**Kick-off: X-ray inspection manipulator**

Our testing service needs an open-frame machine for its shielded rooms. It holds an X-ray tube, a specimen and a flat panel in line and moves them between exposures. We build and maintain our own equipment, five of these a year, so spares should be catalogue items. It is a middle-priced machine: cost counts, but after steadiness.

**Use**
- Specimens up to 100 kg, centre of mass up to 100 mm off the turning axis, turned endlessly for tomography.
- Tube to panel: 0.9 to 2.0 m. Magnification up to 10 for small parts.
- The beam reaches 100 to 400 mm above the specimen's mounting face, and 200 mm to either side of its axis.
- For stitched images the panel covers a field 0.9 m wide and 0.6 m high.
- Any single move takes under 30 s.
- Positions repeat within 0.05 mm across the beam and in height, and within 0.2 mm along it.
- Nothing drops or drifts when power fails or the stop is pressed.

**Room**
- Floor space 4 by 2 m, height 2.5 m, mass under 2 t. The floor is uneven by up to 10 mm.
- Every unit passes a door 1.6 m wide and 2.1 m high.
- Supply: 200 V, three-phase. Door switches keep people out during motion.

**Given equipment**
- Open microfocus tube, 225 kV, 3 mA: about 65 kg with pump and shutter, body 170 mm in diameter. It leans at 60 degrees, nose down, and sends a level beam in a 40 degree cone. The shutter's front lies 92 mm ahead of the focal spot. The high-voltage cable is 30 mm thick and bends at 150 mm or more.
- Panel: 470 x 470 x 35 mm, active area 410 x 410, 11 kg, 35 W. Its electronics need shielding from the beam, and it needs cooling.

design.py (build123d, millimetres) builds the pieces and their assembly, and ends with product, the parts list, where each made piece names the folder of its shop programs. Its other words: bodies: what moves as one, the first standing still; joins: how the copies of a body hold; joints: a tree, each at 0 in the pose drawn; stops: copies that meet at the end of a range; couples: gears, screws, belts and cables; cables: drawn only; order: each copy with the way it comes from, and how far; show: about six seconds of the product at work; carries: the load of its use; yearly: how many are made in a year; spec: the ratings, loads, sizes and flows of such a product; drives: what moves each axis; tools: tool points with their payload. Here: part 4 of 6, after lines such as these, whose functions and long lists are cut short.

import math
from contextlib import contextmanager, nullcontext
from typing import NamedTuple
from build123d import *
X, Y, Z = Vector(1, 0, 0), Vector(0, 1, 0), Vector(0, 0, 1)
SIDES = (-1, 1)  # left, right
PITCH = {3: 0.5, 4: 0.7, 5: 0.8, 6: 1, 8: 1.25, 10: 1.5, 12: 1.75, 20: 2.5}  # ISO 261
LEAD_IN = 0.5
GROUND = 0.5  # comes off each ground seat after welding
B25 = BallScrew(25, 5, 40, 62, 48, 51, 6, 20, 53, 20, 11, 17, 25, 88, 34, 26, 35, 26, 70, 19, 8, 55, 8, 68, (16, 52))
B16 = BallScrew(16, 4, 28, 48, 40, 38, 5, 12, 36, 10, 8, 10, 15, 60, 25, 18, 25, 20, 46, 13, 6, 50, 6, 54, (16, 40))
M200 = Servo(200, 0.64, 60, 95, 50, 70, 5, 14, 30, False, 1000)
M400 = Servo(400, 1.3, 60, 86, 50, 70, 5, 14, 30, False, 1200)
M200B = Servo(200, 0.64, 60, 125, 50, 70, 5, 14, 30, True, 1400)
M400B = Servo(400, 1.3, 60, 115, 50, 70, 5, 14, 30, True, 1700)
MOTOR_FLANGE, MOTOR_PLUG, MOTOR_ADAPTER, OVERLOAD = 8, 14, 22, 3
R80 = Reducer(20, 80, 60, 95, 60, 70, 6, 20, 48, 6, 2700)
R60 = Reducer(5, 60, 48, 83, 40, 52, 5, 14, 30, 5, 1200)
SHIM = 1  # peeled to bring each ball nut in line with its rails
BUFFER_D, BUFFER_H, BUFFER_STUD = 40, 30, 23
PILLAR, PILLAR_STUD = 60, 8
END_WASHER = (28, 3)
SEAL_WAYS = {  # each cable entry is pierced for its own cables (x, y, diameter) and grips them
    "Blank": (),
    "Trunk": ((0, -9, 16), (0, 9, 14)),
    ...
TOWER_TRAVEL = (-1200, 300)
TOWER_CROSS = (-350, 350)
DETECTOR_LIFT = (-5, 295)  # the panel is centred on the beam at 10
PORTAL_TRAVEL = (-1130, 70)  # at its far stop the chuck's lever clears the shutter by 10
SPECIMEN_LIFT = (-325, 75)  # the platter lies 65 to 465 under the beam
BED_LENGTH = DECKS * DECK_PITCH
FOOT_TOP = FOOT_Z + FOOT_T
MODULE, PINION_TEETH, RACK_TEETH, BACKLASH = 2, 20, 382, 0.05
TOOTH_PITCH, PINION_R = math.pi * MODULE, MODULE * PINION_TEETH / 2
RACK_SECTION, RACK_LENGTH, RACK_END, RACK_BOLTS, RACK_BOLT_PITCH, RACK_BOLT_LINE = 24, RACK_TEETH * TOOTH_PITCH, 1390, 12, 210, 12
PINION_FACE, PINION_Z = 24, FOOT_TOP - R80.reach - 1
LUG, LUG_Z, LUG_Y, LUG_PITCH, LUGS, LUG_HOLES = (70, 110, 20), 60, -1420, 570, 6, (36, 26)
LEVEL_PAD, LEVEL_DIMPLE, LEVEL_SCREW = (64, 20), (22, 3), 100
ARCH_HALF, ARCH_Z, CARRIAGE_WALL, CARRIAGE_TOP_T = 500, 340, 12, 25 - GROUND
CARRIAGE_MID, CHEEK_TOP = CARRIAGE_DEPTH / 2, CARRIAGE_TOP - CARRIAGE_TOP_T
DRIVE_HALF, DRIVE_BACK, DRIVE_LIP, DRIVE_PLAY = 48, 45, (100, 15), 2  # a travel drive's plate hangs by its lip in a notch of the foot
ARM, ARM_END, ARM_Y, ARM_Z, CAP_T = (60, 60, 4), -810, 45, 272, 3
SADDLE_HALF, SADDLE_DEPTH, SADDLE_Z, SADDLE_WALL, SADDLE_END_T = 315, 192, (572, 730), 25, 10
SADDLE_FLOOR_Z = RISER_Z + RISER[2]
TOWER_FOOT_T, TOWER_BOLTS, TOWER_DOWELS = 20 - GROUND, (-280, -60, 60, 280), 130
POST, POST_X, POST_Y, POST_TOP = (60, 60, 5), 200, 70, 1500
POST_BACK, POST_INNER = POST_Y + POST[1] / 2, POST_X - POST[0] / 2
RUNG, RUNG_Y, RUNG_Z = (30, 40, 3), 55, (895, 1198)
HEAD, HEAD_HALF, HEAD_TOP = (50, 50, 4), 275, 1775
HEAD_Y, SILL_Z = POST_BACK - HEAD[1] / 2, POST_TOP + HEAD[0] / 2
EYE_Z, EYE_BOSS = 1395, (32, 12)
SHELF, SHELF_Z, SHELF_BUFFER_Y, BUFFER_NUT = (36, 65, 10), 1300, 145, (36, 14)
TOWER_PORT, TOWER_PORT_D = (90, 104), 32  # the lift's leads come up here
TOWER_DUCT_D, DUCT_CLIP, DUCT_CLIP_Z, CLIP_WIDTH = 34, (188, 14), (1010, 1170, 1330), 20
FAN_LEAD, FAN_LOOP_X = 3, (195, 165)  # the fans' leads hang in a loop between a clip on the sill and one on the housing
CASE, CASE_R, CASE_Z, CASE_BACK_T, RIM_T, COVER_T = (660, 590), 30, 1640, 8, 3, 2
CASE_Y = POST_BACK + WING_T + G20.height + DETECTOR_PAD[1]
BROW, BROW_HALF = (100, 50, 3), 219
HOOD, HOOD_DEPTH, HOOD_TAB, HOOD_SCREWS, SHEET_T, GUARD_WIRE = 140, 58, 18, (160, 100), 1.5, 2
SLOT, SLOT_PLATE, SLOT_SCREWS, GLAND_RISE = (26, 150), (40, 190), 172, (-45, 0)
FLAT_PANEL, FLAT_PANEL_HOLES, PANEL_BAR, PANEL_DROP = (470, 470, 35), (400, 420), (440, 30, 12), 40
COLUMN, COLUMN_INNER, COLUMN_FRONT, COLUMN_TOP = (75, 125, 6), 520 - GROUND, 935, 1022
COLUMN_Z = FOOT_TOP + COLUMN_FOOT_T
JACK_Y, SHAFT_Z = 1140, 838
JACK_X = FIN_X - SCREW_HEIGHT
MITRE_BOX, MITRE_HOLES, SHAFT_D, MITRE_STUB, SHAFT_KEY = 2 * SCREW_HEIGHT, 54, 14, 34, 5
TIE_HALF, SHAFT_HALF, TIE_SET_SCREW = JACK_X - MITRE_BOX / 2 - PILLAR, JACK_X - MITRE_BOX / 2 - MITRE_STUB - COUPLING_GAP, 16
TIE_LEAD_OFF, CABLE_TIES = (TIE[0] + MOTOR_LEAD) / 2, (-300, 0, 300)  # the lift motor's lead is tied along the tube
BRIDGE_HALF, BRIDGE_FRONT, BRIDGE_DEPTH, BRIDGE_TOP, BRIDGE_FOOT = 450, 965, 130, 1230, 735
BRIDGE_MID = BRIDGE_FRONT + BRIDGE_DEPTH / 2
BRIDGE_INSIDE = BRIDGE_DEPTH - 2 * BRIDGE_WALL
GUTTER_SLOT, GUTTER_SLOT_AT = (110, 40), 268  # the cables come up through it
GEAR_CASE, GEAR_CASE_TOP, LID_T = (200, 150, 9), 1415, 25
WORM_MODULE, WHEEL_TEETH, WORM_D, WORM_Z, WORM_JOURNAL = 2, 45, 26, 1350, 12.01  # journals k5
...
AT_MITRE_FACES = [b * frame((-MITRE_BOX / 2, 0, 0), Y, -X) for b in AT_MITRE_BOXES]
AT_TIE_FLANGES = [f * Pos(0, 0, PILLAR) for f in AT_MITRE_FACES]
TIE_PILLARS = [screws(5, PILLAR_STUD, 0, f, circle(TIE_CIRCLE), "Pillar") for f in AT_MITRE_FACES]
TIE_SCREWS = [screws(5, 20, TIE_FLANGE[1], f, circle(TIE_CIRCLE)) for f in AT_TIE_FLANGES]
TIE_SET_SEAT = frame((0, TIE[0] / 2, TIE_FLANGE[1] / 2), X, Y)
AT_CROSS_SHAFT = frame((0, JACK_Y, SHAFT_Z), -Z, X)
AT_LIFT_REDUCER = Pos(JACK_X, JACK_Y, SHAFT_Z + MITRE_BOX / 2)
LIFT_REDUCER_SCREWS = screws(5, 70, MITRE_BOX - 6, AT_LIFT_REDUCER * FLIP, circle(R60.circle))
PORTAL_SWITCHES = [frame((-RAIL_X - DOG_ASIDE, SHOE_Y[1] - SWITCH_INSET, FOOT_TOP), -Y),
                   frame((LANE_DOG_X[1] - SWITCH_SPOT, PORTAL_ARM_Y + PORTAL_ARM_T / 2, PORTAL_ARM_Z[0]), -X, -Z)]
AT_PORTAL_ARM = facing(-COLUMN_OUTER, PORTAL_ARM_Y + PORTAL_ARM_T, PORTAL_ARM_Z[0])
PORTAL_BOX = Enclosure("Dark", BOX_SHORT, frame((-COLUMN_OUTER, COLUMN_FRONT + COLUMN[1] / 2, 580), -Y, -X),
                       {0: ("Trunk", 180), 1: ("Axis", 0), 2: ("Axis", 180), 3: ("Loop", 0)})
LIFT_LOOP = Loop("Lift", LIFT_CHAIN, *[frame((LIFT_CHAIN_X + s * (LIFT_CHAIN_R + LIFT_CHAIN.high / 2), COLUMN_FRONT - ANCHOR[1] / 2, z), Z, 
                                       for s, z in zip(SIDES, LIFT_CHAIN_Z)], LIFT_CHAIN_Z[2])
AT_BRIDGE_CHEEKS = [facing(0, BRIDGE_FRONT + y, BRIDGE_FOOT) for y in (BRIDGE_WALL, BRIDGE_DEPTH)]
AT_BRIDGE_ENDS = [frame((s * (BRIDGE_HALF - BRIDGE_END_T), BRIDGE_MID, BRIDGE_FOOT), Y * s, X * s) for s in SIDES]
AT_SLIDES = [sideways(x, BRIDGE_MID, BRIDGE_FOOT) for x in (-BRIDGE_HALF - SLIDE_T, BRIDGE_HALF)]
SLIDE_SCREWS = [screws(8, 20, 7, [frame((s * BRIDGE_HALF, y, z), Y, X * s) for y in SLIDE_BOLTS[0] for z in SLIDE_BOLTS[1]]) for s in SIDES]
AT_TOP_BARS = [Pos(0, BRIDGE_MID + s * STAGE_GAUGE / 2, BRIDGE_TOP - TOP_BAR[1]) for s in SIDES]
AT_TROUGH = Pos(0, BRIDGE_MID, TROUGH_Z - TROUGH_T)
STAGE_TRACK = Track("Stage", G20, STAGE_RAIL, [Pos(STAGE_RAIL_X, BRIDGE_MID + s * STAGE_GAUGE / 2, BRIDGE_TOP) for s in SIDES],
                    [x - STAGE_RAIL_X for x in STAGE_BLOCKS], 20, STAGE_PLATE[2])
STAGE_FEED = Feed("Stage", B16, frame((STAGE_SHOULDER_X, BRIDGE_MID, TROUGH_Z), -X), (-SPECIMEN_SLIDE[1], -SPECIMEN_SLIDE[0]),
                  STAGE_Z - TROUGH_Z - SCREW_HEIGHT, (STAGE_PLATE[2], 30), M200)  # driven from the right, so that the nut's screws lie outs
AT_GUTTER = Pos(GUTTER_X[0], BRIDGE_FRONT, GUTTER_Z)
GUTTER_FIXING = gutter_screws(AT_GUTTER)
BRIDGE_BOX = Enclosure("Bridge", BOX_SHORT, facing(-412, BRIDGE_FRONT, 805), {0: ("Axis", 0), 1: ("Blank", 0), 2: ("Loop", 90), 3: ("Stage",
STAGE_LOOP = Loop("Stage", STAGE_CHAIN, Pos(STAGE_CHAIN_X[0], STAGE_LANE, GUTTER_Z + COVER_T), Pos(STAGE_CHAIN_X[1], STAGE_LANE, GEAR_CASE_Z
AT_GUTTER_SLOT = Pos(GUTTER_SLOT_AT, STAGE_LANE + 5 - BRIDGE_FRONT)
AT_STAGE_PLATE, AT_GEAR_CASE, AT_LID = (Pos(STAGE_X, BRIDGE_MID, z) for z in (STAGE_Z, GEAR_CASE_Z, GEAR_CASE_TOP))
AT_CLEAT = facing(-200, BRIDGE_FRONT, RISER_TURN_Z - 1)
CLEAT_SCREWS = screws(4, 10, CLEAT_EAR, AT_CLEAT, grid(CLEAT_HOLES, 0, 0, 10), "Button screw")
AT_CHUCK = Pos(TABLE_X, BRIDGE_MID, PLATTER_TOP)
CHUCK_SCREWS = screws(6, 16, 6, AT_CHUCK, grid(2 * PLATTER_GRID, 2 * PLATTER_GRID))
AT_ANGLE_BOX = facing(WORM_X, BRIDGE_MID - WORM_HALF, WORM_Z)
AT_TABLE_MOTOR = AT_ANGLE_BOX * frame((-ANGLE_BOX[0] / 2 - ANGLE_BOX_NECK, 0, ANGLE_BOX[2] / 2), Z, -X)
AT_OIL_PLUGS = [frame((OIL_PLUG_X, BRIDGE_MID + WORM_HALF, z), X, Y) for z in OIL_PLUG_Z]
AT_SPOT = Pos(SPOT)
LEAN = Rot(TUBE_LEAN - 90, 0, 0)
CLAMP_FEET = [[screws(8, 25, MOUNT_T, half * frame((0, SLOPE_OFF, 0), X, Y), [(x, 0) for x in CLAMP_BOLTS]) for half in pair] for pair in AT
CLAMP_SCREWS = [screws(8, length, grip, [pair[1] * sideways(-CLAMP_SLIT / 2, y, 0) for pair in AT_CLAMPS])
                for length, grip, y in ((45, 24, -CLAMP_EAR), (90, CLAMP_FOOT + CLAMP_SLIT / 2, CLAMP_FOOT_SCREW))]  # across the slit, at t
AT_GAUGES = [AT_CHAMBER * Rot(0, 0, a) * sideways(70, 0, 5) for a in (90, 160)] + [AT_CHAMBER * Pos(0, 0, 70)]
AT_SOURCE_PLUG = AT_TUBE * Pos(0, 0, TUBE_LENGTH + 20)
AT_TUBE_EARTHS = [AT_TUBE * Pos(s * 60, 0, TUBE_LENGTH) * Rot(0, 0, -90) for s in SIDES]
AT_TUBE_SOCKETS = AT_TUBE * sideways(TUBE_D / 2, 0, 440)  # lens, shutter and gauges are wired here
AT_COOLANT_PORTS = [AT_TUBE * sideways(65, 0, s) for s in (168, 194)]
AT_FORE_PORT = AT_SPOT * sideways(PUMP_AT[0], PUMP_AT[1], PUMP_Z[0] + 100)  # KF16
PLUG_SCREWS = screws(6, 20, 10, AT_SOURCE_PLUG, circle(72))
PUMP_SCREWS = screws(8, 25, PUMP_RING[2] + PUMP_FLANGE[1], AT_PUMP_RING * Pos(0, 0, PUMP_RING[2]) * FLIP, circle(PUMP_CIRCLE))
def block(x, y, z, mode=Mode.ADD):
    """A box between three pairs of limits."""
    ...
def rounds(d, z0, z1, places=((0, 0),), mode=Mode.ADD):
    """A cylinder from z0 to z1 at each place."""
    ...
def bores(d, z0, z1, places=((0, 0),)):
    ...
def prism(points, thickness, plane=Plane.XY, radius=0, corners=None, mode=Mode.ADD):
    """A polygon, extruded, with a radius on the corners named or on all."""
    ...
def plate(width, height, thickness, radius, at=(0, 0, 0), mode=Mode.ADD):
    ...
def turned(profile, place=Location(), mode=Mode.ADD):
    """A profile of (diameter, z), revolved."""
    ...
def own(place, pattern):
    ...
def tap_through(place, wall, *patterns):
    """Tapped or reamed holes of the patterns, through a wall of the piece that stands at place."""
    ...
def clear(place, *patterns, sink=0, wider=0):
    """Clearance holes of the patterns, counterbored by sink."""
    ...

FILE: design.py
def make_stop_lid():
    with BuildPart() as lid:
        plate(STOP_BUTTON[0], STOP_BUTTON[0], STOP_BUTTON[1] - 16, 6, (0, 0, 16))
        fillet(lid.edges().group_by(Axis.Z)[-1], 4)
        plate(STOP_BUTTON[0] - 4, STOP_BUTTON[0] - 4, STOP_BUTTON[1] - 4, 4, mode=Mode.SUBTRACT)
        bores(22, 0, STOP_BUTTON[1])
    return lid.part


def make_stop_head():
    z = STOP_BUTTON[1]
    with BuildPart() as head:
        turned([(0, 18), (22, 18), (22, z), (29, z), (29, z + 10), (22, z + 10), (22, z + 16), (40, z + 18), (40, z + 26), (28, z + 32), (0, z + 33)])
    return head.part


def make_chuck():
    with BuildPart() as chuck:
        turned([(0, 0), (86, 0), (86, 6), (58, 6), (58, 30), (46, 38), (0, 38)])
        with PolarLocations(17, 3):
            block((-10, 10), (-4, 4), (30, 46))  # jaws
        bores(16, 24, 46)
        turned([(0, -SPIGOT[1]), (SPIGOT[0] - 1, -SPIGOT[1]), (SPIGOT[0] - 0.03, LEAD_IN - SPIGOT[1]), (SPIGOT[0] - 0.03, 0), (0, 0)])  # centres it in the platter
        lever = Pos(0, 0, 14) * Rot(0, 0, 200) * Rot(0, 68, 0)
        rounds(7, 16, 88, [lever])
        rounds(12, -6, 26, [Pos((lever * Pos(0, 0, 88)).position)])
        clear(AT_CHUCK, CHUCK_SCREWS)
    return chuck.part


def make_specimen():
    with BuildPart() as casting:
        turned([(0, 24), (16, 24), (16, 48), (40, 52), (42, 84), (34, 90), (0, 90)])
    return casting.part


def tube_body(mode=Mode.ADD):
    """Target head, lens, column and cable socket along the leaning axis."""
    turned([(0, -25), (50, -25), (50, 50), (130, 150), (130, 215), (TUBE_D, 220), (TUBE_D, TUBE_LENGTH - 10), (TUBE_D - 20, TUBE_LENGTH),
            (90, TUBE_LENGTH), (90, TUBE_LENGTH + 20), (0, TUBE_LENGTH + 20)], LEAN, mode)
    rounds(10, -32, 32, [LEAN * sideways(0, 0, 20)], mode)  # two lugs clock the shutter on the target head


def make_source_tube():  # small fittings are left off
    forward, inverse, flange = facing(0, 0, CHAMBER_Z), AT_SPOT.inverse(), PUMP_Z[1] + PUMP_RING[2]
    with BuildPart() as source:
        tube_body()
        rounds(TUBE_COLLAR[0], CLAMP_AT[1] + CLAMP_T, CLAMP_AT[1] + CLAMP_T + TUBE_COLLAR[1], [LEAN])
        rounds(56, -200, 0, [forward])
        turned([(0, -30), (140, -30), (140, 30), (176, 30), (176, 48), (120, 48), (110, 70), (0, 70)], forward)  # vacuum chamber
        rounds(13, 48, 56, [forward * Pos(*p) for p in circle(152, EIGHT)])
        rounds(PUMP_FLANGE[0], flange, flange + PUMP_FLANGE[1], [PUMP_AT])
        rounds(66, flange, CHAMBER_Z - 40, [PUMP_AT])
        plate(44, 70, 30, 4, inverse * AT_TUBE_SOCKETS * Pos(0, 0, -10))
        rounds(14, -5, 16, [inverse * port for port in AT_COOLANT_PORTS])
        bores(16, -12, 0, [inverse * gauge for gauge in AT_GAUGES])
        tap_through(AT_SPOT, 14, PLUG_SCREWS, earth_screws(AT_TUBE_EARTHS))
        tap_through(AT_SPOT, PUMP_FLANGE[1], PUMP_SCREWS)
        bores(PUMP_SPIGOT[0], flange, flange + PUMP_RECESS, [PUMP_AT])
    return source.part


def make_source_shutter():
    top = PUMP_Z[0] - 2 * PUMP_SPIGOT[1]
    with BuildPart() as shutter:
        prism([(-92, -72), (-8, -72), (40, 30), (20, top), (-62, top), (-92, 30)], 76, Plane.YZ.offset(-38), radius=22)
        tube_body(Mode.SUBTRACT)
        turned([(0, 30), (22, 30), (67, 92), (0, 92)], facing(0, 0, 0), Mode.SUBTRACT)  # a beam of 40 degrees leaves here
    return shutter.part


def make_source_pump():
    (low, high), (flange, thick) = PUMP_Z, PUMP_FLANGE
    with BuildPart() as pump:
        turned([(0, low), (PUMP_D - 8, low), (PUMP_D, low + 4), (PUMP_D, high - 36), (PUMP_D - 14, high - 28), (PUMP_D - 14, high - thick),
                (flange, high - thick), (flange, high), (0, high)], Pos(*PUMP_AT))
        clear(AT_SPOT, PUMP_SCREWS)
        bores(PUMP_SPIGOT[0], high - PUMP_RECESS, high, [PUMP_AT])
        plate(76, 56, 80, 8, (PUMP_AT[0] + 48, PUMP_AT[1], low))  # its drive
        turned([(0, 0), (20, 0), (20, 82), (30, 84), (30, 87), (0, 87)], AT_SPOT.inverse() * AT_FORE_PORT)
    return pump.part


def make_centring_ring():
    (bore, d, thick), (spigot, length) = PUMP_RING, PUMP_SPIGOT
    with BuildPart() as ring:
        rounds(d, 0, thick)
        rounds(spigot - 0.2, -length, thick + length)
        bores(bore, -length, thick + length)
    return ring.part


def make_source_gauge():
    with BuildPart() as gauge:
        turned([(0, -10), (16, -10), (16, 0), (20, 0), (20, 8), (30, 8), (30, 34), (24, 38), (0, 38)])
    return gauge.part


def make_source_plug():
    with BuildPart() as plug:
        turned([(0, 0), (84, 0), (84, 10), (60, 10), (60, 54), (48, 60), (0, 60)])
        rounds(40, 0, 70, [frame((0, 0, 35), X, Y)])
        clear(AT_SOURCE_PLUG, PLUG_SCREWS)
    return plug.part


# ------------------------------------------------------------------ parts list

ORANGE, WHITE, GREY, BLACK, YELLOW = "#ea6f1a paint", "#efeeea paint", "#9fa3b0 paint", "#26262a paint", "#dcc84a paint"
STEEL, SHEET, BAR, ALLOY = "mild steel S235", "steel DC01", "steel C45", "aluminium 6061-T6"
PIECES = {}


def made(material, finish, *names, folder=None):
    for name in names:
        PIECES[name] = {"folder": folder or name.lower().replace(" ", "_"), "material": material, "finish": finish}


def bought(name, what, grams, finish="bright steel", material="steel", threads=()):
    PIECES[name] = {"bought": what, "grams": round(grams, 1), "finish": finish, "material": material} | ({"threads": list(threads)} if threads else {})


def thread(d, z0, z1, places=((0, 0),), male=False, pitch=None):
    places = [p if isinstance(p, Location) else Pos(*p) for p in places]
    return [{"male": male, "d": d, "pitch": pitch or PITCH[d], "from": xyz(p, 0, 0, z0), "to": xyz(p, 0, 0, z1)} for p in places]


def xyz(place, x=0, y=0, z=0):
    return [round(v, 3) for v in (place * Pos(x, y, z)).position]


def way(place, direction=Z):
    """A direction of the place's own frame."""
    return [round(v, 5) + 0.0 for v in (place * Pos(direction)).position - place.position]


made(STEEL, WHITE, "Bed beam", "Beam cap", "Cross member", "Rack pad", "Rail pad", "Rack bar", "Foot lug", "Deck plate", "Stand plate", "Tower stop plate", "Portal stop plate",
     "Stand tab", "Stand leg", "Button leg", "Stand rail", "Jack shelf", "Table stub", "Table top", "Table skirt", "Clamp strip")
made(STEEL, ORANGE, "Left carriage foot", "Right carriage foot", "Carriage cheek", "Left carriage end", "Right carriage end", "Carriage leg plate", "Carriage belly",
     "Carriage top", "Chain arm", "Arm cap", "End guard", "Guard packer", "Riser", "Saddle floor", "Saddle front", "Saddle back", "Saddle end", "Tower foot", "Left post", "Right post", "Eye boss",
     "Tower rung", "Tower brace", "Head sill", "Head jamb", "Jamb cap", "Left wing", "Right wing", "Buffer shelf", "Lower screw seat", "Upper screw seat", "Drive plate",
     "Case back", "Detector pad", "Case rim", "Brow", "Brow cap", "Push bar", "Vent plate", "Left shoe", "Right shoe", "Left column foot", "Right column foot", "Left column", "Right column",
     "Column cap", "Lift pad", "Left fin", "Right fin", "Portal arm", "Bridge cheek", "Bridge liner", "Bridge end", "Bridge top bar", "Trough floor", "Stage plate", "Gear case", "Gear lid",
     "Chain anchor", "Long chain anchor")
made(STEEL, GREY, "Tray anchor", folder="chain_anchor")
made(STEEL, BLACK, "Saddle duct", "Gland plate", "Tie tube", "Tie flange", "Mount base", "Mount cheek", "Mount slope")
made(STEEL, "#6e6a4e paint", "Left lift slide", "Right lift slide", "Stop post")
made(STEEL, "zinc steel", "Window frame", "Trip dog")
made(SHEET, ORANGE, "Case cover", "Fan hood", "Chain gutter")
made(SHEET, GREY, "Chain tray")
made(SHEET, WHITE, "Inlet box base", "Inlet box lid")
made(SHEET, BLACK, "Tower pinion guard", folder="pinion_guard")
made(SHEET, ORANGE, "Portal pinion guard", folder="pinion_guard")
made(SHEET, YELLOW, "Top bracket")
made(BAR, "blackened steel", "Levelling pad", "Buffer nut", "Hand nut", "Cross shaft", "Spindle", "Worm cartridge")
made(BAR, "zinc steel", "Trunnion")
made(ALLOY, "aluminium", "Large nut housing", "Detector nut housing", "Stage nut housing", "Fixed spacer", "Floating spacer", "Panel bar", "Platter", "Work table", "Bearing cap",
     "Encoder cup", "Tapped clamp half", "Plain clamp half")
made(ALLOY, "black anodised aluminium", "Motor bracket")
made("FR4", "green", "Junction board")
for kind, size, colour in (("Tower", "tall", GREY), ("Dark", "short", "#4a4e5a paint"), ("Bridge", "short", ORANGE)):
    for half in ("base", "lid"):
        made(SHEET, colour, f"{kind} box {half}", folder=f"{size}_box_{half}")

for track in (TOWER_TRACK, CROSS_TRACK, DETECTOR_TRACK, LIFT_TRACK, STAGE_TRACK):
    sold = f"profile rail and carriage {track.guide.size}, standard, {track.length} long"
    bought(f"{track.name} rail", sold, track.guide.grams_mm * track.length, "blackened steel", "bearing steel")
    bought(f"{track.name} block", sold, track.guide.block_grams, "blackened steel", "bearing steel",
           thread(track.guide.bolt, track.guide.height, track.guide.height - track.guide.deep, grid(*track.guide.holes)))
for feed in (CROSS_FEED, DETECTOR_FEED, LIFT_FEEDS[0], STAGE_FEED):
    b = feed.screw
    sold = f"ball screw and nut {b.d} x {b.lead}, preloaded, with wipers, thread {feed.length} long"
    bought(f"{feed.name} ball screw", sold, 0.0058 * b.d ** 2 * (feed.length + 60), "grey steel", "bearing steel", thread(b.journal, -b.journal_length, -b.fixed - 1, male=True, pitch=1))
    bought(f"{feed.name} ball nut", sold, 0.6 * b.d ** 2, "grey steel", "bearing steel")
    if feed.motor:
        bought(f"{feed.name} coupling", f"bellows coupling with clamp hubs, bores {feed.motor.shaft} and {b.drive}, 10 N m", 0.4 * feed.motor.shaft ** 2, material="stainless steel")
for b in (B25, B16):
    for kind, sold, long in (("Fixed", f"support unit BK{b.journal}, paired angular-contact bearings", b.fixed), ("Floating", f"support unit BF{b.journal}, deep groove ball bearing of {b.tail} bore", b.floating)):
        bought(f"{kind} support {b.d}", sold, 0.0055 * b.support_width * (b.centre + b.crown) * long, "blackened steel")
        bought(f"{kind} bearing {b.d}", sold, 0.12 * b.journal * long, "ground steel", "bearing steel")
    bought(f"Nut shim {b.d}", f"laminated peel shim 32 x {b.housing_width} x {SHIM}, leaves of 0.05", 0.23 * b.housing_width, "stainless steel", "stainless steel")
    bought(f"Lock nut {b.d}", f"square lock nut RN{b.journal}, M{b.journal} x 1", 0.011 * b.journal ** 2 * b.lock, "blackened steel", threads=thread(b.journal, 0, b.lock, pitch=1))
for name, d in (("Fixed stop ring 16", 16), ("Floating stop ring 16", 16), ("Fixed stop ring 25", 25), ("Floating stop ring 25", 25)):
    bought(name, f"self-adhesive urethane stop ring for the {name.split()[0].lower()} end of a ball screw of {d}", 0.45 * d, "black rubber", "rubber")
for loop in (*FLOOR_LOOPS, CROSS_LOOP, LIFT_LOOP, STAGE_LOOP):
    chain = loop.chain
    sold = f"energy chain {chain.width} x {chain.high}, radius {loop.radius:.0f}, {10 * math.ceil(loop.length / 10)} long, with two end brackets and their cable clamps"
    bought(f"{loop.name} chain end", sold, 0.05 * chain.width * chain.high, "black plastic", "PA6")
for kind, ways in SEAL_WAYS.items():
    sizes = ", ".join(str(d) for *_, d in ways)
    bought(f"{kind} entry seal", f"rubber cable entry grommet for a hole of {ENTRY_D}, IP54, " + (f"with strain relief for cables of {sizes}" if ways else "blind"), 8, "black rubber", "rubber")
SERVOS = {M200: "Table", M400: "Slide", M400B: "Travel", M200B: "Lift"}
for m, name in SERVOS.items():
    sold = f"AC servo motor 200 V {m.watts} W, {m.torque} N m, 3000 rpm, absolute encoder, thermal protector" + ", spring-applied 24 V brake" * m.brake
    bought(f"{name} motor", sold, 0.75 * m.grams, "#a8a5ac paint" if m is M200 else BLACK, "aluminium and steel")
    bought(f"{name} rotor", sold, 0.25 * m.grams)
REDUCERS = {R80: "Travel", R60: "Lift"}

for r, name in REDUCERS.items():
    sold = f"planetary reducer {r.d}, {r.ratio} to 1, keyed output, clamp hub input"
    bought(f"{name} reducer", sold, 0.6 * r.grams, BLACK, threads=thread(r.bolt, 0, 13, circle(r.circle)) + thread(M400.bolt, r.length, r.length - 12, circle(M400.circle)))
    bought(f"{name} planet carrier", sold, 0.3 * r.grams, threads=thread(6, -r.reach, 16 - r.reach) * (r is R80))
    bought(f"{name} sun gear", sold, 150)
RACK_SET = f"rack and pinion set, module {MODULE}, {PINION_TEETH} teeth, hardened and ground"
bought("Rack", RACK_SET, 9700, "grey steel", "hardened steel")
bought("Pinion", RACK_SET, 240, "grey steel", "hardened steel")
MITRE_SET, MITRE_INVERSE = "mitre gearbox 68, 1 to 1, hollow keyed shaft and plain stub of 14, 15 N m", AT_MITRE_BOXES[1]
bought("Mitre case", MITRE_SET, 650, "#55555a paint", "aluminium", thread(6, 0, -12, own(MITRE_INVERSE, MITRE_SCREWS[1])) + thread(5, 0, -10, own(MITRE_INVERSE, TIE_PILLARS[1])))
bought("Mitre hub", MITRE_SET, 180, material="hardened steel")
bought("Mitre pinion", MITRE_SET, 130, material="hardened steel")
bought("Shaft coupling", f"bellows coupling with clamp hubs, bores {SHAFT_D} and {SHAFT_D}, 15 N m", 0.4 * SHAFT_D ** 2, material="stainless steel")
ANGLE_SET = f"right-angle bevel gearbox 100, {ANGLE_RATIO} to 1, clamp hub input, hollow keyed output"
bought("Angle case", ANGLE_SET, 2200, GREY, "aluminium", thread(5, 0, -11, own(AT_ANGLE_BOX, motor_screws(M200, AT_TABLE_MOTOR))))
bought("Angle input", ANGLE_SET, 380, material="hardened steel")
bought("Angle output", ANGLE_SET, 280, material="hardened steel")
WORM_SET = f"duplex worm reducer gear set, module {WORM_MODULE}, {WHEEL_TEETH} to 1, ground worm and bronze wheel"
bought("Worm", WORM_SET, 350, "ground steel", "hardened steel", thread(12, WORM_SHOULDERS[1] + 2 * THRUST_BEARING[2] - 1, WORM_SHOULDERS[1] + 2 * THRUST_BEARING[2] + B16.lock + 1, male=True, pitch=1))
bought("Worm wheel", WORM_SET, 1050, "bronze", "bronze")
THRUST_SET = "angular-contact ball bearing 7201, 12 x 32 x 10, ground for pairing with preload, static 3.8 kN"
bought("Thrust bearing outer ring", THRUST_SET, 20, "ground steel", "bearing steel")
bought("Thrust bearing inner ring", THRUST_SET, 16, "ground steel", "bearing steel")
bought("Worm shim", f"laminated peel shim {CARTRIDGE[0]} x {CARTRIDGE_FLANGE[0]} x {WORM_SHIM}, leaves of 0.05", 38, "stainless steel", "stainless steel")
bought("Shaft seal", f"radial shaft seal DIN3760 {SPINDLE_D} x {SHAFT_SEAL[0]} x {SHAFT_SEAL[1]}, NBR", 10, "black rubber", "rubber")
bought("Oil plug", "screw plug DIN908 M10 x 1 with sealing ring", 7.3, "zinc steel", threads=thread(OIL_PLUG[0], 0, -OIL_PLUG[1], male=True, pitch=1))
SLEW_SET = "bolted crossed roller bearing 35 x 95 x 15, static 22.3 kN"
bought("Table bearing outer ring", SLEW_SET, 371, "ground steel", "bearing steel")
bought("Table bearing inner ring", SLEW_SET, 249, "ground steel", "bearing steel", thread(4, SLEW[2], 0, circle(SLEW_CIRCLES[0], EIGHT)))
ENCODER_SET = "ring encoder 5 V, clamp hub 30, with home mark"
bought("Encoder head", ENCODER_SET, 90, "black plastic", "aluminium")
bought("Encoder ring", ENCODER_SET, 90)
FAN_SET = "axial fan 120 x 120 x 25, 24 V 4 W, 135 m3/h"
bought("Fan frame", FAN_SET, 101, "dark grey plastic", "PBT")
bought("Fan rotor", FAN_SET, 70, "dark grey plastic", "PBT")
bought("Fan guard", "wire finger guard for a 120 mm fan", 45, "zinc steel")
bought("Flat panel", "flat-panel X-ray detector 410 x 410, 24 V 35 W", 11000, "dark grey paint", "aluminium", thread(5, 0, 12, grid(*FLAT_PANEL_HOLES)))
bought("Carbon window", "carbon fibre sheet 480 x 480 x 1, cut to drawing", 350, "black plastic", "carbon fibre")
bought("Lead mask", "painted lead sheet 3 mm, cut to drawing", 1950, "grey paint", "lead")  # it shields the panel's electronics from the beam: RoHS 2011/65/EU, Annex IV, exemption 5
SOURCE_SET = "open microfocus X-ray tube 225 kV 3 mA, with shutter and water-cooled target"
bought("Source tube", SOURCE_SET, 52000, "stainless steel", "stainless steel",
       thread(16, 0, -12, [AT_SPOT.inverse() * gauge for gauge in AT_GAUGES], pitch=1.5) + thread(6, 0, -14, own(AT_SPOT, PLUG_SCREWS))
       + thread(5, 0, -14, own(AT_SPOT, earth_screws(AT_TUBE_EARTHS))) + thread(8, 0, -PUMP_FLANGE[1], own(AT_SPOT, PUMP_SCREWS)))
bought("Source shutter", SOURCE_SET, 7000, "#b4b2b2 paint", "stainless steel")
bought("Source pump", "turbomolecular pump DN63 ISO-F with drive, 24 V 90 W", 4200, "#243a8a paint", "aluminium")
bought("Centring ring", "centring ring DN63 ISO 1609 with FKM seal", 35, "aluminium", "aluminium")
bought("Service plug", "screened circular cable plug M23, 24 V 10 A", 90, "nickel", "brass")
bought("Hose coupling", "self-sealing hose coupling", 90, "nickel", "brass")
bought("Source gauge", "vacuum gauge head, M16 x 1.5", 70, "black plastic", "aluminium", thread(16, 0, -10, male=True, pitch=1.5))
bought("Source plug", "angled high-voltage plug R28 with flange, 225 kV", 1200, "stainless steel", "stainless steel")
STOP_SET = "boxed emergency stop button for frame mounting, 2 NC, 24 V 3 A"
bought("Stop box", STOP_SET, 45, "black plastic", "ABS")
bought("Stop lid", STOP_SET, 65, "#eab040 plastic", "ABS")
bought("Stop head", STOP_SET, 28, "#a02818 plastic", "PA6")
bought("Chuck", "three-jaw lever scroll chuck 58, flanged", 900, "grey steel")
bought("Specimen", "aluminium casting under inspection", 160, "dark grey paint", "aluminium")
PIECES["Specimen"]["prop"] = True
bought("Buffer", "rubber buffer 40 x 30, stud M8 x 23", 70, "black rubber", "rubber", thread(8, 0, -BUFFER_STUD, male=True))
bought("Fixed stop sleeve", "urethane stop sleeve 28 x 40 x 50", 38, "black rubber", "rubber")
bought("Floating stop sleeve", "urethane stop sleeve 28 x 48 x 50", 70, "black rubber", "rubber")
bought("Earth lug", "serrated earth ring lug M5 for 2.5 mm2", 1.8, "zinc steel", "copper")
bought("Bonding lug", "serrated earth ring lug M5 for 6 mm2", 2.6, "zinc steel", "copper")
bought("Bridge cleat", "tall cable cleat for three cables", 25, "black plastic", "PA6")
bought("Lead clip", f"screw-on cable clip for two leads of {FAN_LEAD}", 1.3, "black plastic", "PA6")
bought("Jack bearing", "thrust ball bearing 51104, 20 x 35 x 10", 39, "ground steel", "bearing steel")
bought("Cable tie", "cable tie 4.8 x 200", 1.2, "black plastic", "PA6")
bought("Gland nut", "gland back nut M16 x 1.5", 4, "brass", "brass", thread(16, 0, 4, pitch=1.5))
bought("Limit switch", "flat inductive proximity switch 24 V, PNP, normally closed, 3 mm on any metal", 15, "yellow plastic", "PBT")
bought("Eye bolt", "eye bolt DIN580 M12, 340 kg", 163, "zinc steel", threads=thread(12, 0, -20.5, male=True))
bought("Pillar", f"male-female hexagon standoff M5 x {PILLAR} + {PILLAR_STUD}", 27, "brass", "brass", thread(5, 0, -PILLAR_STUD, male=True) + thread(5, PILLAR, PILLAR - 12))
bought("Long grommet", f"rubber grommet for a hole of {TOWER_PORT_D}, groove {TOWER_FOOT_T:.0f}", 6, "black rubber", "rubber")
bought("Slot grommet", f"oval rubber grommet {GUTTER_SLOT[0]} x {GUTTER_SLOT[1]}", 4, "black rubber", "rubber")
bought("Board pillar", f"male-female hexagon standoff M3 x {BOARD_PILLAR} + 6", 3, "brass", "brass", thread(3, 0, -6, male=True) + thread(3, BOARD_PILLAR, BOARD_PILLAR - 9))
bought("Terminal block", "two-tier spring terminal block, 32 ways, 400 V 16 A, with screen clamps", 70, "grey plastic", "PA6")
bought("Conduit clip", f"snap-in holder for flexible conduit of {TOWER_DUCT_D}", 9, "#a4a8ba plastic", "PA6")
bought("Socket", "heavy-duty power inlet socket, size 24B, six modules for 200 V 16 A, 24 V, screened signals and data", 520, "grey paint", "aluminium")
bought("Grease block", "grease nipple block", 150, "zinc steel")
bought("End washer", "shaft end washer 6.6 x 28 x 3", 14, "zinc steel")
bought("Wheel key", f"parallel key DIN6885 A 6 x 6 x {WHEEL_KEY[1]}", 7.5)
PIECES |= {name: {"bought": sold} for name, sold in {
    "Levelling screw": f"ISO4017 M20x{LEVEL_SCREW}", "Nut M20": "ISO4032 M20", "Nut M12": "ISO4032 M12", "Nut M5": "ISO4032 M5", "Nut M4": "ISO4032 M4",
    "Washer M8": "ISO7089 M8", "Set screw": f"ISO4026 M5x{TIE_SET_SCREW}",
    "Jack rod": f"ROD M20x{ROD_LENGTH}", "Jack stud": f"ROD M12x{STUD_LENGTH}", "Board standoff": f"STANDOFF M3x{BOARD_STANDOFF}", "Gland": "GLAND M16",
    "Worm bearing outer ring": "BEARING 6901", "Worm bearing inner ring": "BEARING 6901"}.items()}
PIECES["Foot lug"]["threads"] = thread(20, LUG[2], 0, [(LUG_HOLES[0], -LUG_HOLES[1])])
PIECES["Jack rod"]["finish"] = "blackened steel"
PIECES["Gland plate"]["threads"] = thread(16, CAP_T, 0, [(0, y) for y in GLAND_RISE], pitch=1.5)
PIECES["Hand nut"]["threads"] = thread(20, HAND_NUT[3], HAND_NUT[3] - HAND_NUT_THREAD)
PIECES["Gear case"]["threads"] = thread(OIL_PLUG[0], 0, GROUND - GEAR_CASE[2], [AT_GEAR_CASE.inverse() * place for place in AT_OIL_PLUGS], pitch=1)
PIECES["Table top"]["threads"] = thread(20, TOP_T, 0, [(0, ROD_Y - STAND_Y)]) + thread(12, TOP_T, 0, [(x, y - STAND_Y) for x, y in MOUNT_STUDS])

# ------------------------------------------------------------------ order of assembly

PLACES, BODIES, JOINS, JOINTS, COUPLES, STOPS, DRIVES, BENCH = {}, {"bed": []}, [], [], [], [], [], [[]]
CLEAR_OF = 400  # how far a piece comes, unless said


def copy_of(piece, body, place):
    PLACES.setdefault(piece, []).append(place)
    BODIES.setdefault(body, []).append(f"{piece}-{len(PLACES[piece])}")
    return BODIES[body][-1]


def step(names, source, far=CLEAR_OF):
    BENCH[-1].append({"put": list(names)} | ({"from": list(source), "travel": far} if BENCH[-1] else {}))
    return names


def put(piece, body, *places, source=None, far=CLEAR_OF):
    """Copies of a piece, each from its own z unless a way is given."""
    names, ways = [copy_of(piece, body, p) for p in places], [tuple(way(p) if source is None else source) for p in places]
    for direction in dict.fromkeys(ways):
        step([n for n, w in zip(names, ways) if w == direction], direction, far)
    return names


def unit(source, *parts, far=CLEAR_OF):
    """The parts (piece, body, place) of one bought unit, in one step."""
    return step([copy_of(*part) for part in parts], source, far)


@contextmanager
def aside(name, source, far=CLEAR_OF, **words):
    """What is built on the bench and then fitted as one."""
    BENCH.append([])
    yield
    steps = BENCH.pop()
    first = not BENCH[-1]
    BENCH[-1] += [{"group": name, "steps": steps}, {"put": ["@" + name]} | ({} if first else {"from": list(source), "travel": far}) | words]


def join(how, these, those):
    JOINS.extend([a, b, how] for a in these for b in those)
    return these


def weld(these, *those):
    return join("weld", these, sum(those, []))


def pair(how, these, those):
    JOINS.extend([a, b, how] for a, b in zip(these, those, strict=True))
    return these


def fasten(body, *patterns, room=15):
    names = []
    for p in patterns:
        size = f"M{p.d}x{p.length}"
        piece, sold = {"Screw": (f"Screw {size}", f"ISO4762 {size}"), "Button screw": (f"Button screw {size}", f"ISO7380 {size}"),
                       "Dowel": (f"Dowel {size[1:]}", f"ISO2338 {size[1:]}")}.get(p.kind, (p.kind, ""))
        PIECES.setdefault(piece, {"bought": sold})
        names += put(piece, body, *[spot * Pos(0, 0, p.grip - p.length * (p.kind == "Dowel")) for spot in p.spots], far=p.length + room)
    return names


def slide(name, on, moves, place, direction, stroke):
    JOINTS.append({"name": name, "type": "slide", "on": on, "moves": moves, "at": xyz(place), "axis": list(direction), "range": list(stroke)})


def shaft(name, on, place, drive=None, ratio=None, between=None):
    """A body that turns about the z of place, and the gearing that it follows."""
    JOINTS.append({"name": name, "type": "hinge", "on": on, "moves": name, "at": xyz(place), "axis": way(place)})
    if drive:
        COUPLES.append({"follows": name, "drive": drive, "ratio": ratio, "between": between, "unit": True})


def stops(joint, stroke, low, high):
    STOPS.extend({"joint": joint, "at": at, "between": two} for at, two in zip(stroke, (low, high)))


def drive(joint, motor, parts, gain, speed):
    """gain: newtons (or N m) at the joint for each N m of the motor, losses included."""
    rated = round(motor.torque * gain)
    DRIVES.append({"joint": joint, "by": parts, "rated": rated, "peak": OVERLOAD * rated, "speed": speed, "brake": motor.brake})


def screw_gain(feed):
    return 0.9 * math.tau * 1000 / feed.screw.lead


def fit_motor(motor, on, turns, flange, far=CLEAR_OF):
    parts = unit(way(flange), (f"{SERVOS[motor]} motor", on, flange), (f"{SERVOS[motor]} rotor", turns, flange), far=far)
    fasten(on, motor_screws(motor, flange))
    return parts


def fit_reducer(r, on, output, rotor, place, turn):
    name = REDUCERS[r]
    return unit(Z, (f"{name} reducer", on, place), (f"{name} planet carrier", output, place * Rot(0, 0, turn)), (f"{name} sun gear", rotor, place))


def fit_switches(body, *places):
    put("Limit switch", body, *places, far=60)
    fasten(body, switch_screws(list(places)))


def fit_pins(body, seat, *patterns):
    join("press", fasten(body, *patterns), seat)  # all dowels are m6 in H7 holes and are drawn at size


def fit_rails(track, body, sides=(0, 1)):
    for k in sides:
        put(f"{track.name} rail", body, track.seats[k])
        fasten(body, track.rail_screws[k])


def fit_chain_end(loop, k, body, source=None, nuts=False):
    put(f"{loop.name} chain end", body, loop.ends[k], source=source, far=60)
    fasten(body, loop.screws[k])
    if nuts:
        put("Nut M5", body, *[spot * Pos(0, 0, -COVER_T) * FLIP for spot in loop.screws[k].spots], far=30)


def fit_bonds(*places):
    put("Bonding lug", "bed", *places, far=60)
    fasten("bed", earth_screws(list(places)))


def fit_blocks(track, body):
    """The blocks are run on over the rails' far ends."""
    names = []
    for places in zip(*track.blocks):
        names += put(f"{track.name} block", body, *places, source=way(places[0], X), far=track.length + 100)
    return names


def fit_travel_drive(k, name, body):
    """The drive is built on its plate, which is slid until the pinion meshes and is then clamped."""
    place = AT_REDUCERS[k]
    to_gap = (RACK_END - place.position.Y) % TOOTH_PITCH - TOOTH_PITCH / 2
    turn = -math.degrees(to_gap / PINION_R)
    pinion, rotor, under = f"{name} pinion", f"{name} rotor", place * Pos(0, 0, PINION_Z - FOOT_TOP)
    with aside(f"{name} drive", Z):
        put("Drive plate", body, place)
        _, carrier, sun = fit_reducer(R80, body, pinion, rotor, place, turn)
        fasten(body, REDUCER_SCREWS[k])
        gear = put("Pinion", pinion, under * Rot(0, 0, turn), source=-Z)
        put("End washer", pinion, under * FLIP)
        join("glue", fasten(pinion, screws(6, 16, 1 + END_WASHER[1], under * Pos(0, 0, 1) * FLIP)), [carrier])  # threadlocker
        motor = fit_motor(M400B, body, rotor, place * Pos(0, 0, R80.length) * Rot(0, 0, 90))
        if k == 0:
            fit_switches(body, FRAME_SWITCH)
    put("Washer M8", body, *[spot * Pos(0, 0, DRIVE_LIP[1]) for spot in DRIVE_SCREWS[k].spots], far=60)
    fasten(body, DRIVE_SCREWS[k])
    put(f"{name.title()} pinion guard", body, place, source=X)
    fasten(body, PINION_GUARD_SCREWS[k])
    join("clamp", [sun], motor[1:])
    shaft(pinion, body, place, f"{name} travel", math.degrees(1 / PINION_R), gear + ["Rack-1"])
    shaft(rotor, body, place, pinion, R80.ratio, [sun, carrier])
    drive(f"{name} travel", M400B, motor, 0.9 * R80.ratio * 1000 / PINION_R, 100)


def fit_feed(feed, on, moves, turns, joint, sense=1):
    """A ball screw with its nut housing, supports and motor. Gives the motor, and the pairs that meet at the fixed and at the far end."""
    b, out, back, motor = feed.screw, way(feed.axis), way(feed.axis, -Z), None
    fixed = feed.axis * Rot(0, 180, 0)
    if b is B16:
        put("Fixed spacer", on, feed.seat * Pos(-b.fixed / 2, 0))
        put("Floating spacer", on, feed.seat * Pos(feed.length + b.floating / 2, 0))
    with aside(turns, way(feed.seat)):
        screw, nut = unit(out, (f"{feed.name} ball screw", turns, feed.axis), (f"{feed.name} ball nut", moves, feed.nut))
        housing = put(f"{'Large' if b is B25 else feed.name} nut housing", moves, feed.nut, far=feed.length + 100)
        fasten(moves, feed.nut_screws)
        rings = []
        for kind, place, source in [("Fixed", fixed, back)] + [("Floating", feed.far, out)] * bool(feed.motor):
            with aside(f"{turns} {kind.lower()} end", source):
                support, bearing = unit(source, (f"{kind} support {b.d}", on, place), (f"{kind} bearing {b.d}", turns, place))
                rings += join("glue", put(f"{kind} stop sleeve" if feed is CROSS_FEED else f"{kind} stop ring {b.d}", on, place * Rot(0, 180, 0)), [support])
            join("press", [bearing], [screw])  # light fits, held by the lock nut and by a circlip that is not drawn
        put(f"Lock nut {b.d}", turns, fixed * Pos(0, 0, b.fixed + 2))
        if feed.motor:
            coupling = join("clamp", put(f"{feed.name} coupling", turns, feed.coupling, source=back), [screw])
            put("Motor bracket", on, feed.bracket, source=back)
            motor = fit_motor(feed.motor, on, turns, feed.flange)
            join("clamp", coupling, motor[1:])
    fasten(on, feed.fixed_screws)  # the supports are tightened with the nut run up to each in turn, so the rails set the screw's line
    if feed.motor:
        fasten(on, feed.floating_screws, feed.bracket_screws)
        put(f"Nut shim {b.d}", moves, feed.shim, far=60)
    shaft(turns, on, feed.axis, joint, -sense * 360 / b.lead, [screw, nut])
    return motor, [rings[0], nut], rings[1:] + housing


def fit_box(box, body):
    inlet = box is INLET_BOX
    with aside(f"{body} box", way(box.place), 100):
        base = put(f"{box.name} box base", body, box.place)
        for k, kind in box.seals.items():
            join("press", put(f"{kind} entry seal", body, box.place * box.entries[k], far=30), base)
        if not inlet:
            join("press", put("Board standoff", body, *[box.place * Pos(*p) for p in grid(*BOARD_HOLES)], source=way(box.place, -Z)), base)
            put("Junction board", body, box.place * Pos(0, 0, BOARD_STANDOFF))
            fasten(body, box.board_pillars)
            put("Terminal block", body, box.terminals)
            fasten(body, box.terminal_screws)
    put("Bonding lug" if inlet else "Earth lug", body, box.earth, far=100)
    fasten(body, box.earth_screw, box.pillars)
    if inlet:
        with aside("socket lid", way(box.place), 100):
            put("Inlet box lid", body, box.place)
            put("Socket", body, *AT_SOCKETS, far=80)
            fasten(body, SOCKET_SCREWS)
            put("Nut M4", body, *[spot * Pos(0, 0, -SHEET_T) * FLIP for spot in SOCKET_SCREWS.spots], far=80)
    else:
        put(f"{box.name} box lid", body, box.place, far=100)
    fasten(body, box.lid_screws)


def build_bed():
    left = put("Bed beam", "bed", AT_BEAMS[0])
    members = weld(put("Cross member", "bed", *AT_MEMBERS), left)
    right = weld(put("Bed beam", "bed", AT_BEAMS[1], source=X), members)
    for beam, place, name, pad, lugs in zip((left, right), AT_BEAMS, ("Rack pad", "Rail pad"), AT_PADS, AT_LUGS):
        weld(put("Beam cap", "bed", place * FLIP, place * Pos(0, 0, BED_LENGTH)), beam)
        weld(put(name, "bed", pad), beam)
        weld(put("Foot lug", "bed", *lugs, source=way(lugs[0], X)), beam)
    for name, place in zip(("Tower", "Portal"), AT_STOP_PLATES):
        weld(put(f"{name} stop plate", "bed", place, source=-X), left)
    feet = [lug * Pos(LUG_HOLES[0], -LUG_HOLES[1], -LUG_Z) for lug in sum(AT_LUGS, [])]
    put("Nut M20", "bed", *[f * Pos(0, 0, LUG_Z + LUG[2]) for f in feet])
    put("Levelling screw", "bed", *[f * Pos(0, 0, LEVEL_PAD[1] - LEVEL_DIMPLE[1] + LEVEL_SCREW) for f in feet])
    put("Levelling pad", "bed", *feet, source=-Z)  # the bed is lowered onto its loose pads and anchored through the lugs
    put("Deck plate", "bed", *AT_DECKS[:-1])
    put("Stand plate", "bed", AT_DECKS[-1])
    fasten("bed", DECK_SCREWS, STAND_PLATE_SCREWS)
    for k, place in enumerate(AT_TRAYS):
        anchors = [loop.ends[0] for loop in FLOOR_LOOPS if abs(loop.ends[0].position.Y - place.position.Y) < LUG_PITCH / 2]
        with aside(f"tray {k + 1}", -X) if anchors else nullcontext():
            tray = put("Chain tray", "bed", place, source=-X)
            weld(put("Tray anchor", "bed", *anchors), tray)
    fasten("bed", TRAY_SCREWS)
    for loop in FLOOR_LOOPS:
        fit_chain_end(loop, 0, "bed")
    fit_box(INLET_BOX, "bed")
    fit_pins("bed", ["Rack pad-1"], TOWER_TRACK.pins[0], RACK_DOWELS)
    fit_rails(TOWER_TRACK, "bed")
    put("Rack bar", "bed", AT_RACK_BAR)
    put("Rack", "bed", AT_RACK)
    fasten("bed", RACK_SCREWS)
    fit_blocks(TOWER_TRACK, "carriage")
    fit_blocks(PORTAL_TRACK, "portal")
    posts = sum(AT_STOP_POSTS, [])
    put("Stop post", "bed", *posts)
    fit_bonds(AT_BED_EARTH)
    put("Trip dog", "bed", *AT_DOGS, far=80)
    fasten("bed", *STOP_SCREWS, dog_screws(AT_DOGS))
    buffers = put("Buffer", "bed", *[p * POST_BUFFER for p in posts], *AT_LANE_BUFFERS, far=60)
    slide("tower travel", "bed", "carriage", TOWER_TRACK.blocks[0][0], Y, TOWER_TRAVEL)
    slide("portal travel", "bed", "portal", PORTAL_TRACK.blocks[0][0], Y, PORTAL_TRAVEL)
    JOINTS[-1]["after"] = {"tower travel": TOWER_TRAVEL[0]}  # the frames share one track: the controller keeps them apart, backed by the frame switch and by buffers
    stops("tower travel", TOWER_TRAVEL, [buffers[0], "Left carriage foot-1"], [buffers[4], "Left carriage foot-1"])
    stops("portal travel", PORTAL_TRAVEL, [buffers[5], "Portal arm-1"], [buffers[1], "Left shoe-1"])
    with aside("work table", Z):
        fit_pins("bed", put("Work table", "bed", AT_WORK_TABLE), WORK_TABLE_PINS)
    join("rests", ["Work table-1"], ["Deck plate-1"])

def build_carriage():
    body = "carriage"
    with aside("cross carriage", Z):
        front = put("Carriage cheek", body, AT_CHEEKS[0])
        ends = put("Left carriage end", body, AT_CARRIAGE_ENDS[0], source=Y) + put("Right carriage end", body, AT_CARRIAGE_ENDS[1], source=Y)
        legs = put("Carriage leg plate", body, *[sideways(x, CARRIAGE_MID, FOOT_TOP) for x in (-ARCH_HALF - CARRIAGE_WALL, ARCH_HALF)], source=Y)
        belly = weld(put("Carriage belly", body, frame((ARCH_HALF + CARRIAGE_WALL, CARRIAGE_MID, ARCH_Z), Y), source=Y), legs)
        cheeks = weld(front + put("Carriage cheek", body, AT_CHEEKS[1], source=Y), ends, legs, belly)
        top = weld(put("Carriage top", body, AT_CARRIAGE_TOP), cheeks, ends)
        for k, side in enumerate(("Left", "Right")):
            weld(put(f"{side} carriage foot", body, AT_CARRIAGE_FEET[k], source=-Z), cheeks, [ends[k], legs[k]])
        at_arm = sideways(ARM_END, ARM_Y, ARM_Z)
        arm = weld(put("Chain arm", body, at_arm, source=-X), ends[:1], put("Arm cap", body, at_arm * FLIP))
        weld(put("Chain anchor", body, FLOOR_LOOPS[0].ends[1]), arm)
        fit_switches(body, *CARRIAGE_SWITCHES)
        put("Buffer", body, *AT_FOOT_BUFFERS, far=60)
    fasten(body, *TOWER_TRACK.block_screws)
    fit_travel_drive(0, "tower", body)
    fit_switches(body, *CROSS_FEED.switches)
    fit_box(CARRIAGE_BOX, body)
    fit_chain_end(FLOOR_LOOPS[0], 1, body)
    fit_pins(body, top, CROSS_TRACK.pins[0])
    fit_rails(CROSS_TRACK, body)
    fit_blocks(CROSS_TRACK, "tower")
    slide("tower cross", body, "tower", CROSS_TRACK.blocks[0][0], X, TOWER_CROSS)
    motor, low, high = fit_feed(CROSS_FEED, body, "tower", "cross screw", "tower cross")
    stops("tower cross", TOWER_CROSS, low, high)
    drive("tower cross", CROSS_FEED.motor, motor, screw_gain(CROSS_FEED), 80)
    put("Guard packer", body, AT_GUARD_PACKER)
    put("End guard", body, AT_GUARD)
    put("Chain gutter", body, AT_CROSS_GUTTER, source=Y)
    fasten(body, GUARD_SCREWS, CROSS_GUTTER_FIXING)
    fit_chain_end(CROSS_LOOP, 0, body, nuts=True)


def build_tower():
    body = "tower"
    put("Riser", body, *AT_RISERS)
    fasten(body, *CROSS_TRACK.block_screws)
    with aside("saddle", Z):
        floor = put("Saddle floor", body, AT_SADDLE_FLOOR)
        ends = weld(put("Saddle end", body, *[sideways(x, CARRIAGE_MID, SADDLE_FLOOR_Z) for x in (-SADDLE_HALF, SADDLE_HALF - SADDLE_END_T)], source=Z), floor)
        walls = weld(put("Saddle front", body, AT_SADDLE_WALLS[0]) + put("Saddle back", body, AT_SADDLE_WALLS[1], source=Y), floor, ends)
        weld(put("Chain anchor", body, CROSS_LOOP.ends[1] * Rot(0, 0, 180), source=Y), walls[1:])
    fasten(body, *RISER_SCREWS, CROSS_FEED.housing_screws)
    fit_chain_end(CROSS_LOOP, 1, body)
    slide("detector lift", body, "detector", DETECTOR_TRACK.blocks[0][0], Z, DETECTOR_LIFT)
    with aside("tower frame", Z):
        foot = put("Tower foot", body, AT_TOWER_FOOT)
        posts = weld(put("Left post", body, AT_POSTS[0]) + put("Right post", body, AT_POSTS[1]), foot)
        rungs = weld(put("Tower rung", body, *[sideways(-POST_INNER, RUNG_Y, z) for z in RUNG_Z], source=-Y), posts)
        pair("weld", weld(put("Tower brace", body, *AT_BRACES, source=Y), foot), posts)
        sill = weld(put("Head sill", body, AT_SILL, source=Z), posts)
        at_jambs = [frame((s * (HEAD_HALF - HEAD[0] / 2), HEAD_Y, SILL_Z), X * -s) for s in SIDES]
        jambs = weld(put("Head jamb", body, *at_jambs), sill)
        pair("weld", put("Jamb cap", body, *[j * Pos(0, 0, HEAD_TOP - CAP_T - SILL_Z) for j in at_jambs]), jambs)
        pair("weld", put("Left wing", body, AT_WINGS[0], source=Y) + put("Right wing", body, AT_WINGS[1], source=Y), jambs)
        pair("weld", put("Eye boss", body, *AT_EYE_BOSSES), posts)
        pair("weld", put("Buffer shelf", body, *[Pos(s * POST_X, POST_BACK, SHELF_Z) for s in SIDES], source=Y), posts)
        weld(put("Lower screw seat", body, AT_SEATS[0], source=Y), posts[1:], rungs[:1])
        weld(put("Upper screw seat", body, AT_SEATS[1], source=Y), posts[1:])
        put("Long grommet", body, Pos(*TOWER_PORT, SADDLE_Z[1]), far=40)
        put("Lead clip", body, AT_LEAD_CLIPS[0], far=40)
        fasten(body, LEAD_CLIP_SCREWS[0])
        put("Eye bolt", body, *[b * Pos(0, 0, EYE_BOSS[1]) for b in AT_EYE_BOSSES])
        shelves = [Pos(s * POST_X, SHELF_BUFFER_Y, SHELF_Z) for s in SIDES]
        buffers = put("Buffer", body, *[s * Pos(0, 0, SHELF[2]) for s in shelves], far=60)
        put("Buffer nut", body, *[s * FLIP for s in shelves], far=40)
        fit_switches(body, *DETECTOR_FEED.switches)
        motor, _, high = fit_feed(DETECTOR_FEED, body, "detector", "detector screw", "detector lift")
    fasten(body, *TOWER_SCREWS)
    fit_pins(body, walls[:1], TOWER_PINS)
    stops("detector lift", DETECTOR_LIFT, [buffers[0], "Case back-1"], high)
    drive("detector lift", DETECTOR_FEED.motor, motor, screw_gain(DETECTOR_FEED), 30)
    put("Saddle duct", body, AT_DUCT, source=-Y)
    put("Grease block", body, AT_GREASE_BLOCK)
    put("Conduit clip", body, *AT_DUCT_CLIPS)
    fasten(body, DUCT_SCREWS, GREASE_SCREWS, CLIP_SCREWS)
    fit_box(TOWER_BOX, body)


def build_detector():
    body = "detector"
    with aside("detector housing", Y):
        back = put("Case back", body, AT_CASE)
        weld(put("Case rim", body, CASE_FLOOR, CASE_FLOOR * Rot(0, 0, 180)), back)
        at_brow = sideways(-BROW_HALF, CASE_Y - BROW[0] / 2, HEAD_TOP - BROW[1] / 2)
        weld(put("Brow", body, at_brow, source=-Y), back, put("Brow cap", body, at_brow * FLIP, at_brow * Pos(0, 0, 2 * BROW_HALF)))
        pads = weld(put("Detector pad", body, *DETECTOR_TRACK.seats), back)
        fit_pins(body, pads[:1], DETECTOR_TRACK.pins[0])
        fit_rails(DETECTOR_TRACK, body)
        fit_blocks(DETECTOR_TRACK, "tower")
        put("Panel bar", body, *[CASE_FLOOR * Pos(*p) for p in grid(0, FLAT_PANEL_HOLES[1], 0, -PANEL_DROP)])
        put("Flat panel", body, AT_FLAT_PANEL)
        fasten(body, FLAT_PANEL_SCREWS, COVER_PILLARS)
        with aside("front cover", Y):
            put("Case cover", body, AT_COVER)
            put("Carbon window", body, AT_WINDOW, source=-Y)
            ring = put("Window frame", body, AT_WINDOW_FRAME, source=-Y)
            fasten(body, WINDOW_FIXING)
            join("glue", put("Lead mask", body, AT_WINDOW_FRAME * FLIP), ring)
        fasten(body, COVER_SCREWS)
        for side, hood, fan, fixing in zip(("left", "right"), AT_HOODS, AT_FANS, FAN_SCREWS):
            with aside(f"{side} fan", -Y):
                put("Fan hood", body, hood)
                unit(Y, ("Fan frame", body, fan), ("Fan rotor", body, fan))
                put("Fan guard", body, hood * Pos(0, 0, HOOD_DEPTH))
                fasten(body, fixing)
                put("Nut M4", body, *[spot * FLIP for spot in fixing.spots], far=60)
        put("Trunnion", body, *AT_TRUNNIONS)
        put("Top bracket", body, AT_TOP_BRACKET)
        put("Vent plate", body, AT_SLOT_PLATES[0])
        with aside("gland plate", X):
            put("Gland plate", body, AT_SLOT_PLATES[1])
            put("Gland", body, *[AT_SLOT_PLATES[1] * Pos(0, y, CAP_T) for y in GLAND_RISE])
            put("Gland nut", body, *[AT_SLOT_PLATES[1] * Pos(0, y) * FLIP for y in GLAND_RISE])
        put("Push bar", body, AT_PUSH_BAR)
        put("Lead clip", body, AT_LEAD_CLIPS[1], far=40)
        fasten(body, HOOD_FIXING, TRUNNION_SCREWS, TOP_BRACKET_FIXING, *SLOT_FIXING, PUSH_SCREWS, LEAD_CLIP_SCREWS[1])
        put("Gland", body, CASE_REAR)
    fasten("tower", *DETECTOR_TRACK.block_screws)
    fasten(body, DETECTOR_FEED.housing_screws)


def build_portal():
    body = "portal"
    put("Left shoe", body, AT_SHOES[0])
    put("Right shoe", body, AT_SHOES[1])
    fasten(body, *PORTAL_TRACK.block_screws)
    fit_travel_drive(1, "portal", body)
    fit_switches(body, PORTAL_SWITCHES[0])
    slide("specimen lift", body, "bridge", LIFT_TRACK.blocks[0][0], Z, SPECIMEN_LIFT)
    for k, side in enumerate(("Left", "Right")):
        with aside(f"{side.lower()} column", Z):
            foot = put(f"{side} column foot", body, AT_COLUMN_FEET[k])
            column = weld(put(f"{side} column", body, AT_COLUMNS[k]), foot)
            weld(put("Column cap", body, AT_COLUMNS[k] * Pos(0, 0, COLUMN_TOP - CAP_T - COLUMN_Z)), column)
            pad = weld(put("Lift pad", body, LIFT_TRACK.seats[k]), column)
            weld(put(f"{side} fin", body, AT_FINS[k], source=Y), column, foot)
            if k == 0:
                arm = weld(put("Portal arm", body, AT_PORTAL_ARM, source=-X), column)
                weld(put("Chain anchor", body, FLOOR_LOOPS[1].ends[1], source=-Y), arm)
                weld(put("Chain anchor", body, LIFT_LOOP.ends[0] * Rot(0, 0, 180), source=-Y), column)
                fit_chain_end(FLOOR_LOOPS[1], 1, body)
                fit_chain_end(LIFT_LOOP, 0, body)
                fit_switches(body, PORTAL_SWITCHES[1], *LIFT_FEEDS[0].switches)
                put("Trip dog", body, AT_FRAME_DOG, far=80)
                fasten(body, dog_screws(AT_FRAME_DOG))
            fit_pins(body, pad, LIFT_TRACK.pins[k])
            fit_rails(LIFT_TRACK, body, [k])
            _, low, high = fit_feed(LIFT_FEEDS[k], body, "bridge", f"{side.lower()} lift screw", "specimen lift")
        fasten(body, COLUMN_SCREWS[k])  # tightened only once the bridge has set the columns' distance
    stops("specimen lift", SPECIMEN_LIFT, low, ["Floating stop ring 25-2", *high])
    fit_box(PORTAL_BOX, body)


def build_bridge():
    body = "bridge"
    with aside("bridge frame", Z, 600):
        front = put("Bridge cheek", body, AT_BRIDGE_CHEEKS[0])
        ends = put("Bridge end", body, *AT_BRIDGE_ENDS, source=Y)
        liner = put("Bridge liner", body, facing(0, BRIDGE_MID + BRIDGE_INSIDE / 2, BRIDGE_FOOT), source=Y)
        floor = weld(put("Trough floor", body, AT_TROUGH, source=Y), ends)
        cheeks = weld(front + put("Bridge cheek", body, AT_BRIDGE_CHEEKS[1], source=Y), ends, liner, floor)
        pair("weld", weld(put("Bridge top bar", body, *AT_TOP_BARS), ends), cheeks)
        weld(put("Long chain anchor", body, LIFT_LOOP.ends[1], source=-Y), front)
        fit_chain_end(LIFT_LOOP, 1, body)
        for k, side in enumerate(("Left", "Right")):
            with aside(f"{side.lower()} lift slide", X * SIDES[k]):
                put(f"{side} lift slide", body, AT_SLIDES[k])
                put("Lift block", body, *LIFT_TRACK.blocks[k], source=X * SIDES[k])
                fasten(body, LIFT_TRACK.block_screws[k])
            fasten(body, SLIDE_SCREWS[k])
    put("Nut shim 25", body, *[feed.shim for feed in LIFT_FEEDS], source=Y, far=80)
    fasten(body, *[feed.housing_screws for feed in LIFT_FEEDS])
    put("Chain gutter", body, AT_GUTTER, source=-Y, far=150)
    fasten(body, GUTTER_FIXING)
    put("Slot grommet", body, AT_GUTTER * AT_GUTTER_SLOT)
    fit_chain_end(STAGE_LOOP, 0, body, nuts=True)
    put("Bridge cleat", body, AT_CLEAT, far=120)
    fasten(body, CLEAT_SCREWS, room=120)
    fit_box(BRIDGE_BOX, body)


def build_lift_drive():
    """It goes on with its couplings and set screws loose, so each gearbox finds its place on its own screw. Clamped with the bridge level, the couplings time the two screws."""
    body, gears = "portal", []
    with aside("lift drive", Z, 600):
        put("Tie tube", body, AT_CROSS_SHAFT)
        for s, flange in zip(SIDES, AT_TIE_FLANGES):
            put("Tie flange", body, flange, source=X * s)
        line = put("Cross shaft", "cross shaft", AT_CROSS_SHAFT, source=X, far=1000)
        for s, side, box, face, pillars, fixing in zip(SIDES, ("left", "right"), AT_MITRE_BOXES, AT_MITRE_FACES, TIE_PILLARS, TIE_SCREWS):
            with aside(f"{side} gearbox", X * s):
                case, *wheels = unit(Z, ("Mitre case", body, box), ("Mitre hub", f"{side} lift screw", box), ("Mitre pinion", "cross shaft", box))
                if s > 0:
                    _, carrier, sun = fit_reducer(R60, body, "right lift screw", "lift rotor", AT_LIFT_REDUCER, 90)
                    fasten(body, LIFT_REDUCER_SCREWS)
                join("glue", put("Floating stop ring 25", body, Pos(s * JACK_X, JACK_Y, SHAFT_Z - MITRE_BOX / 2) * FLIP), [case])
                fasten(body, pillars)
                join("clamp", put("Shaft coupling", "cross shaft", face * Pos(0, 0, MITRE_STUB), far=100), wheels[1:] + line)
            fasten(body, *[fixing._replace(spots=[spot]) for spot in fixing.spots])
            gears.append(wheels)
    fasten(body, *MITRE_SCREWS)
    put("Set screw", body, *[flange * TIE_SET_SEAT * Pos(0, 0, TIE_SET_SCREW) for flange in AT_TIE_FLANGES], far=40)
    BENCH[-1].append({"put": [copy_of("Cable tie", body, sideways(x, JACK_Y, SHAFT_Z)) for x in CABLE_TIES], "in_place": "tied"})
    motor = fit_motor(M200B, body, "lift rotor", AT_LIFT_REDUCER * Pos(0, 0, R60.length))
    join("clamp", [sun], motor[1:])
    shaft("cross shaft", body, AT_CROSS_SHAFT, "right lift screw", -1, gears[1][::-1])  # it drives the left screw, which is listed as following the lift
    shaft("lift rotor", body, AT_LIFT_REDUCER, "right lift screw", R60.ratio, [sun, carrier])
    drive("specimen lift", M200B, motor, 0.9 * R60.ratio * screw_gain(LIFT_FEEDS[1]), 20)
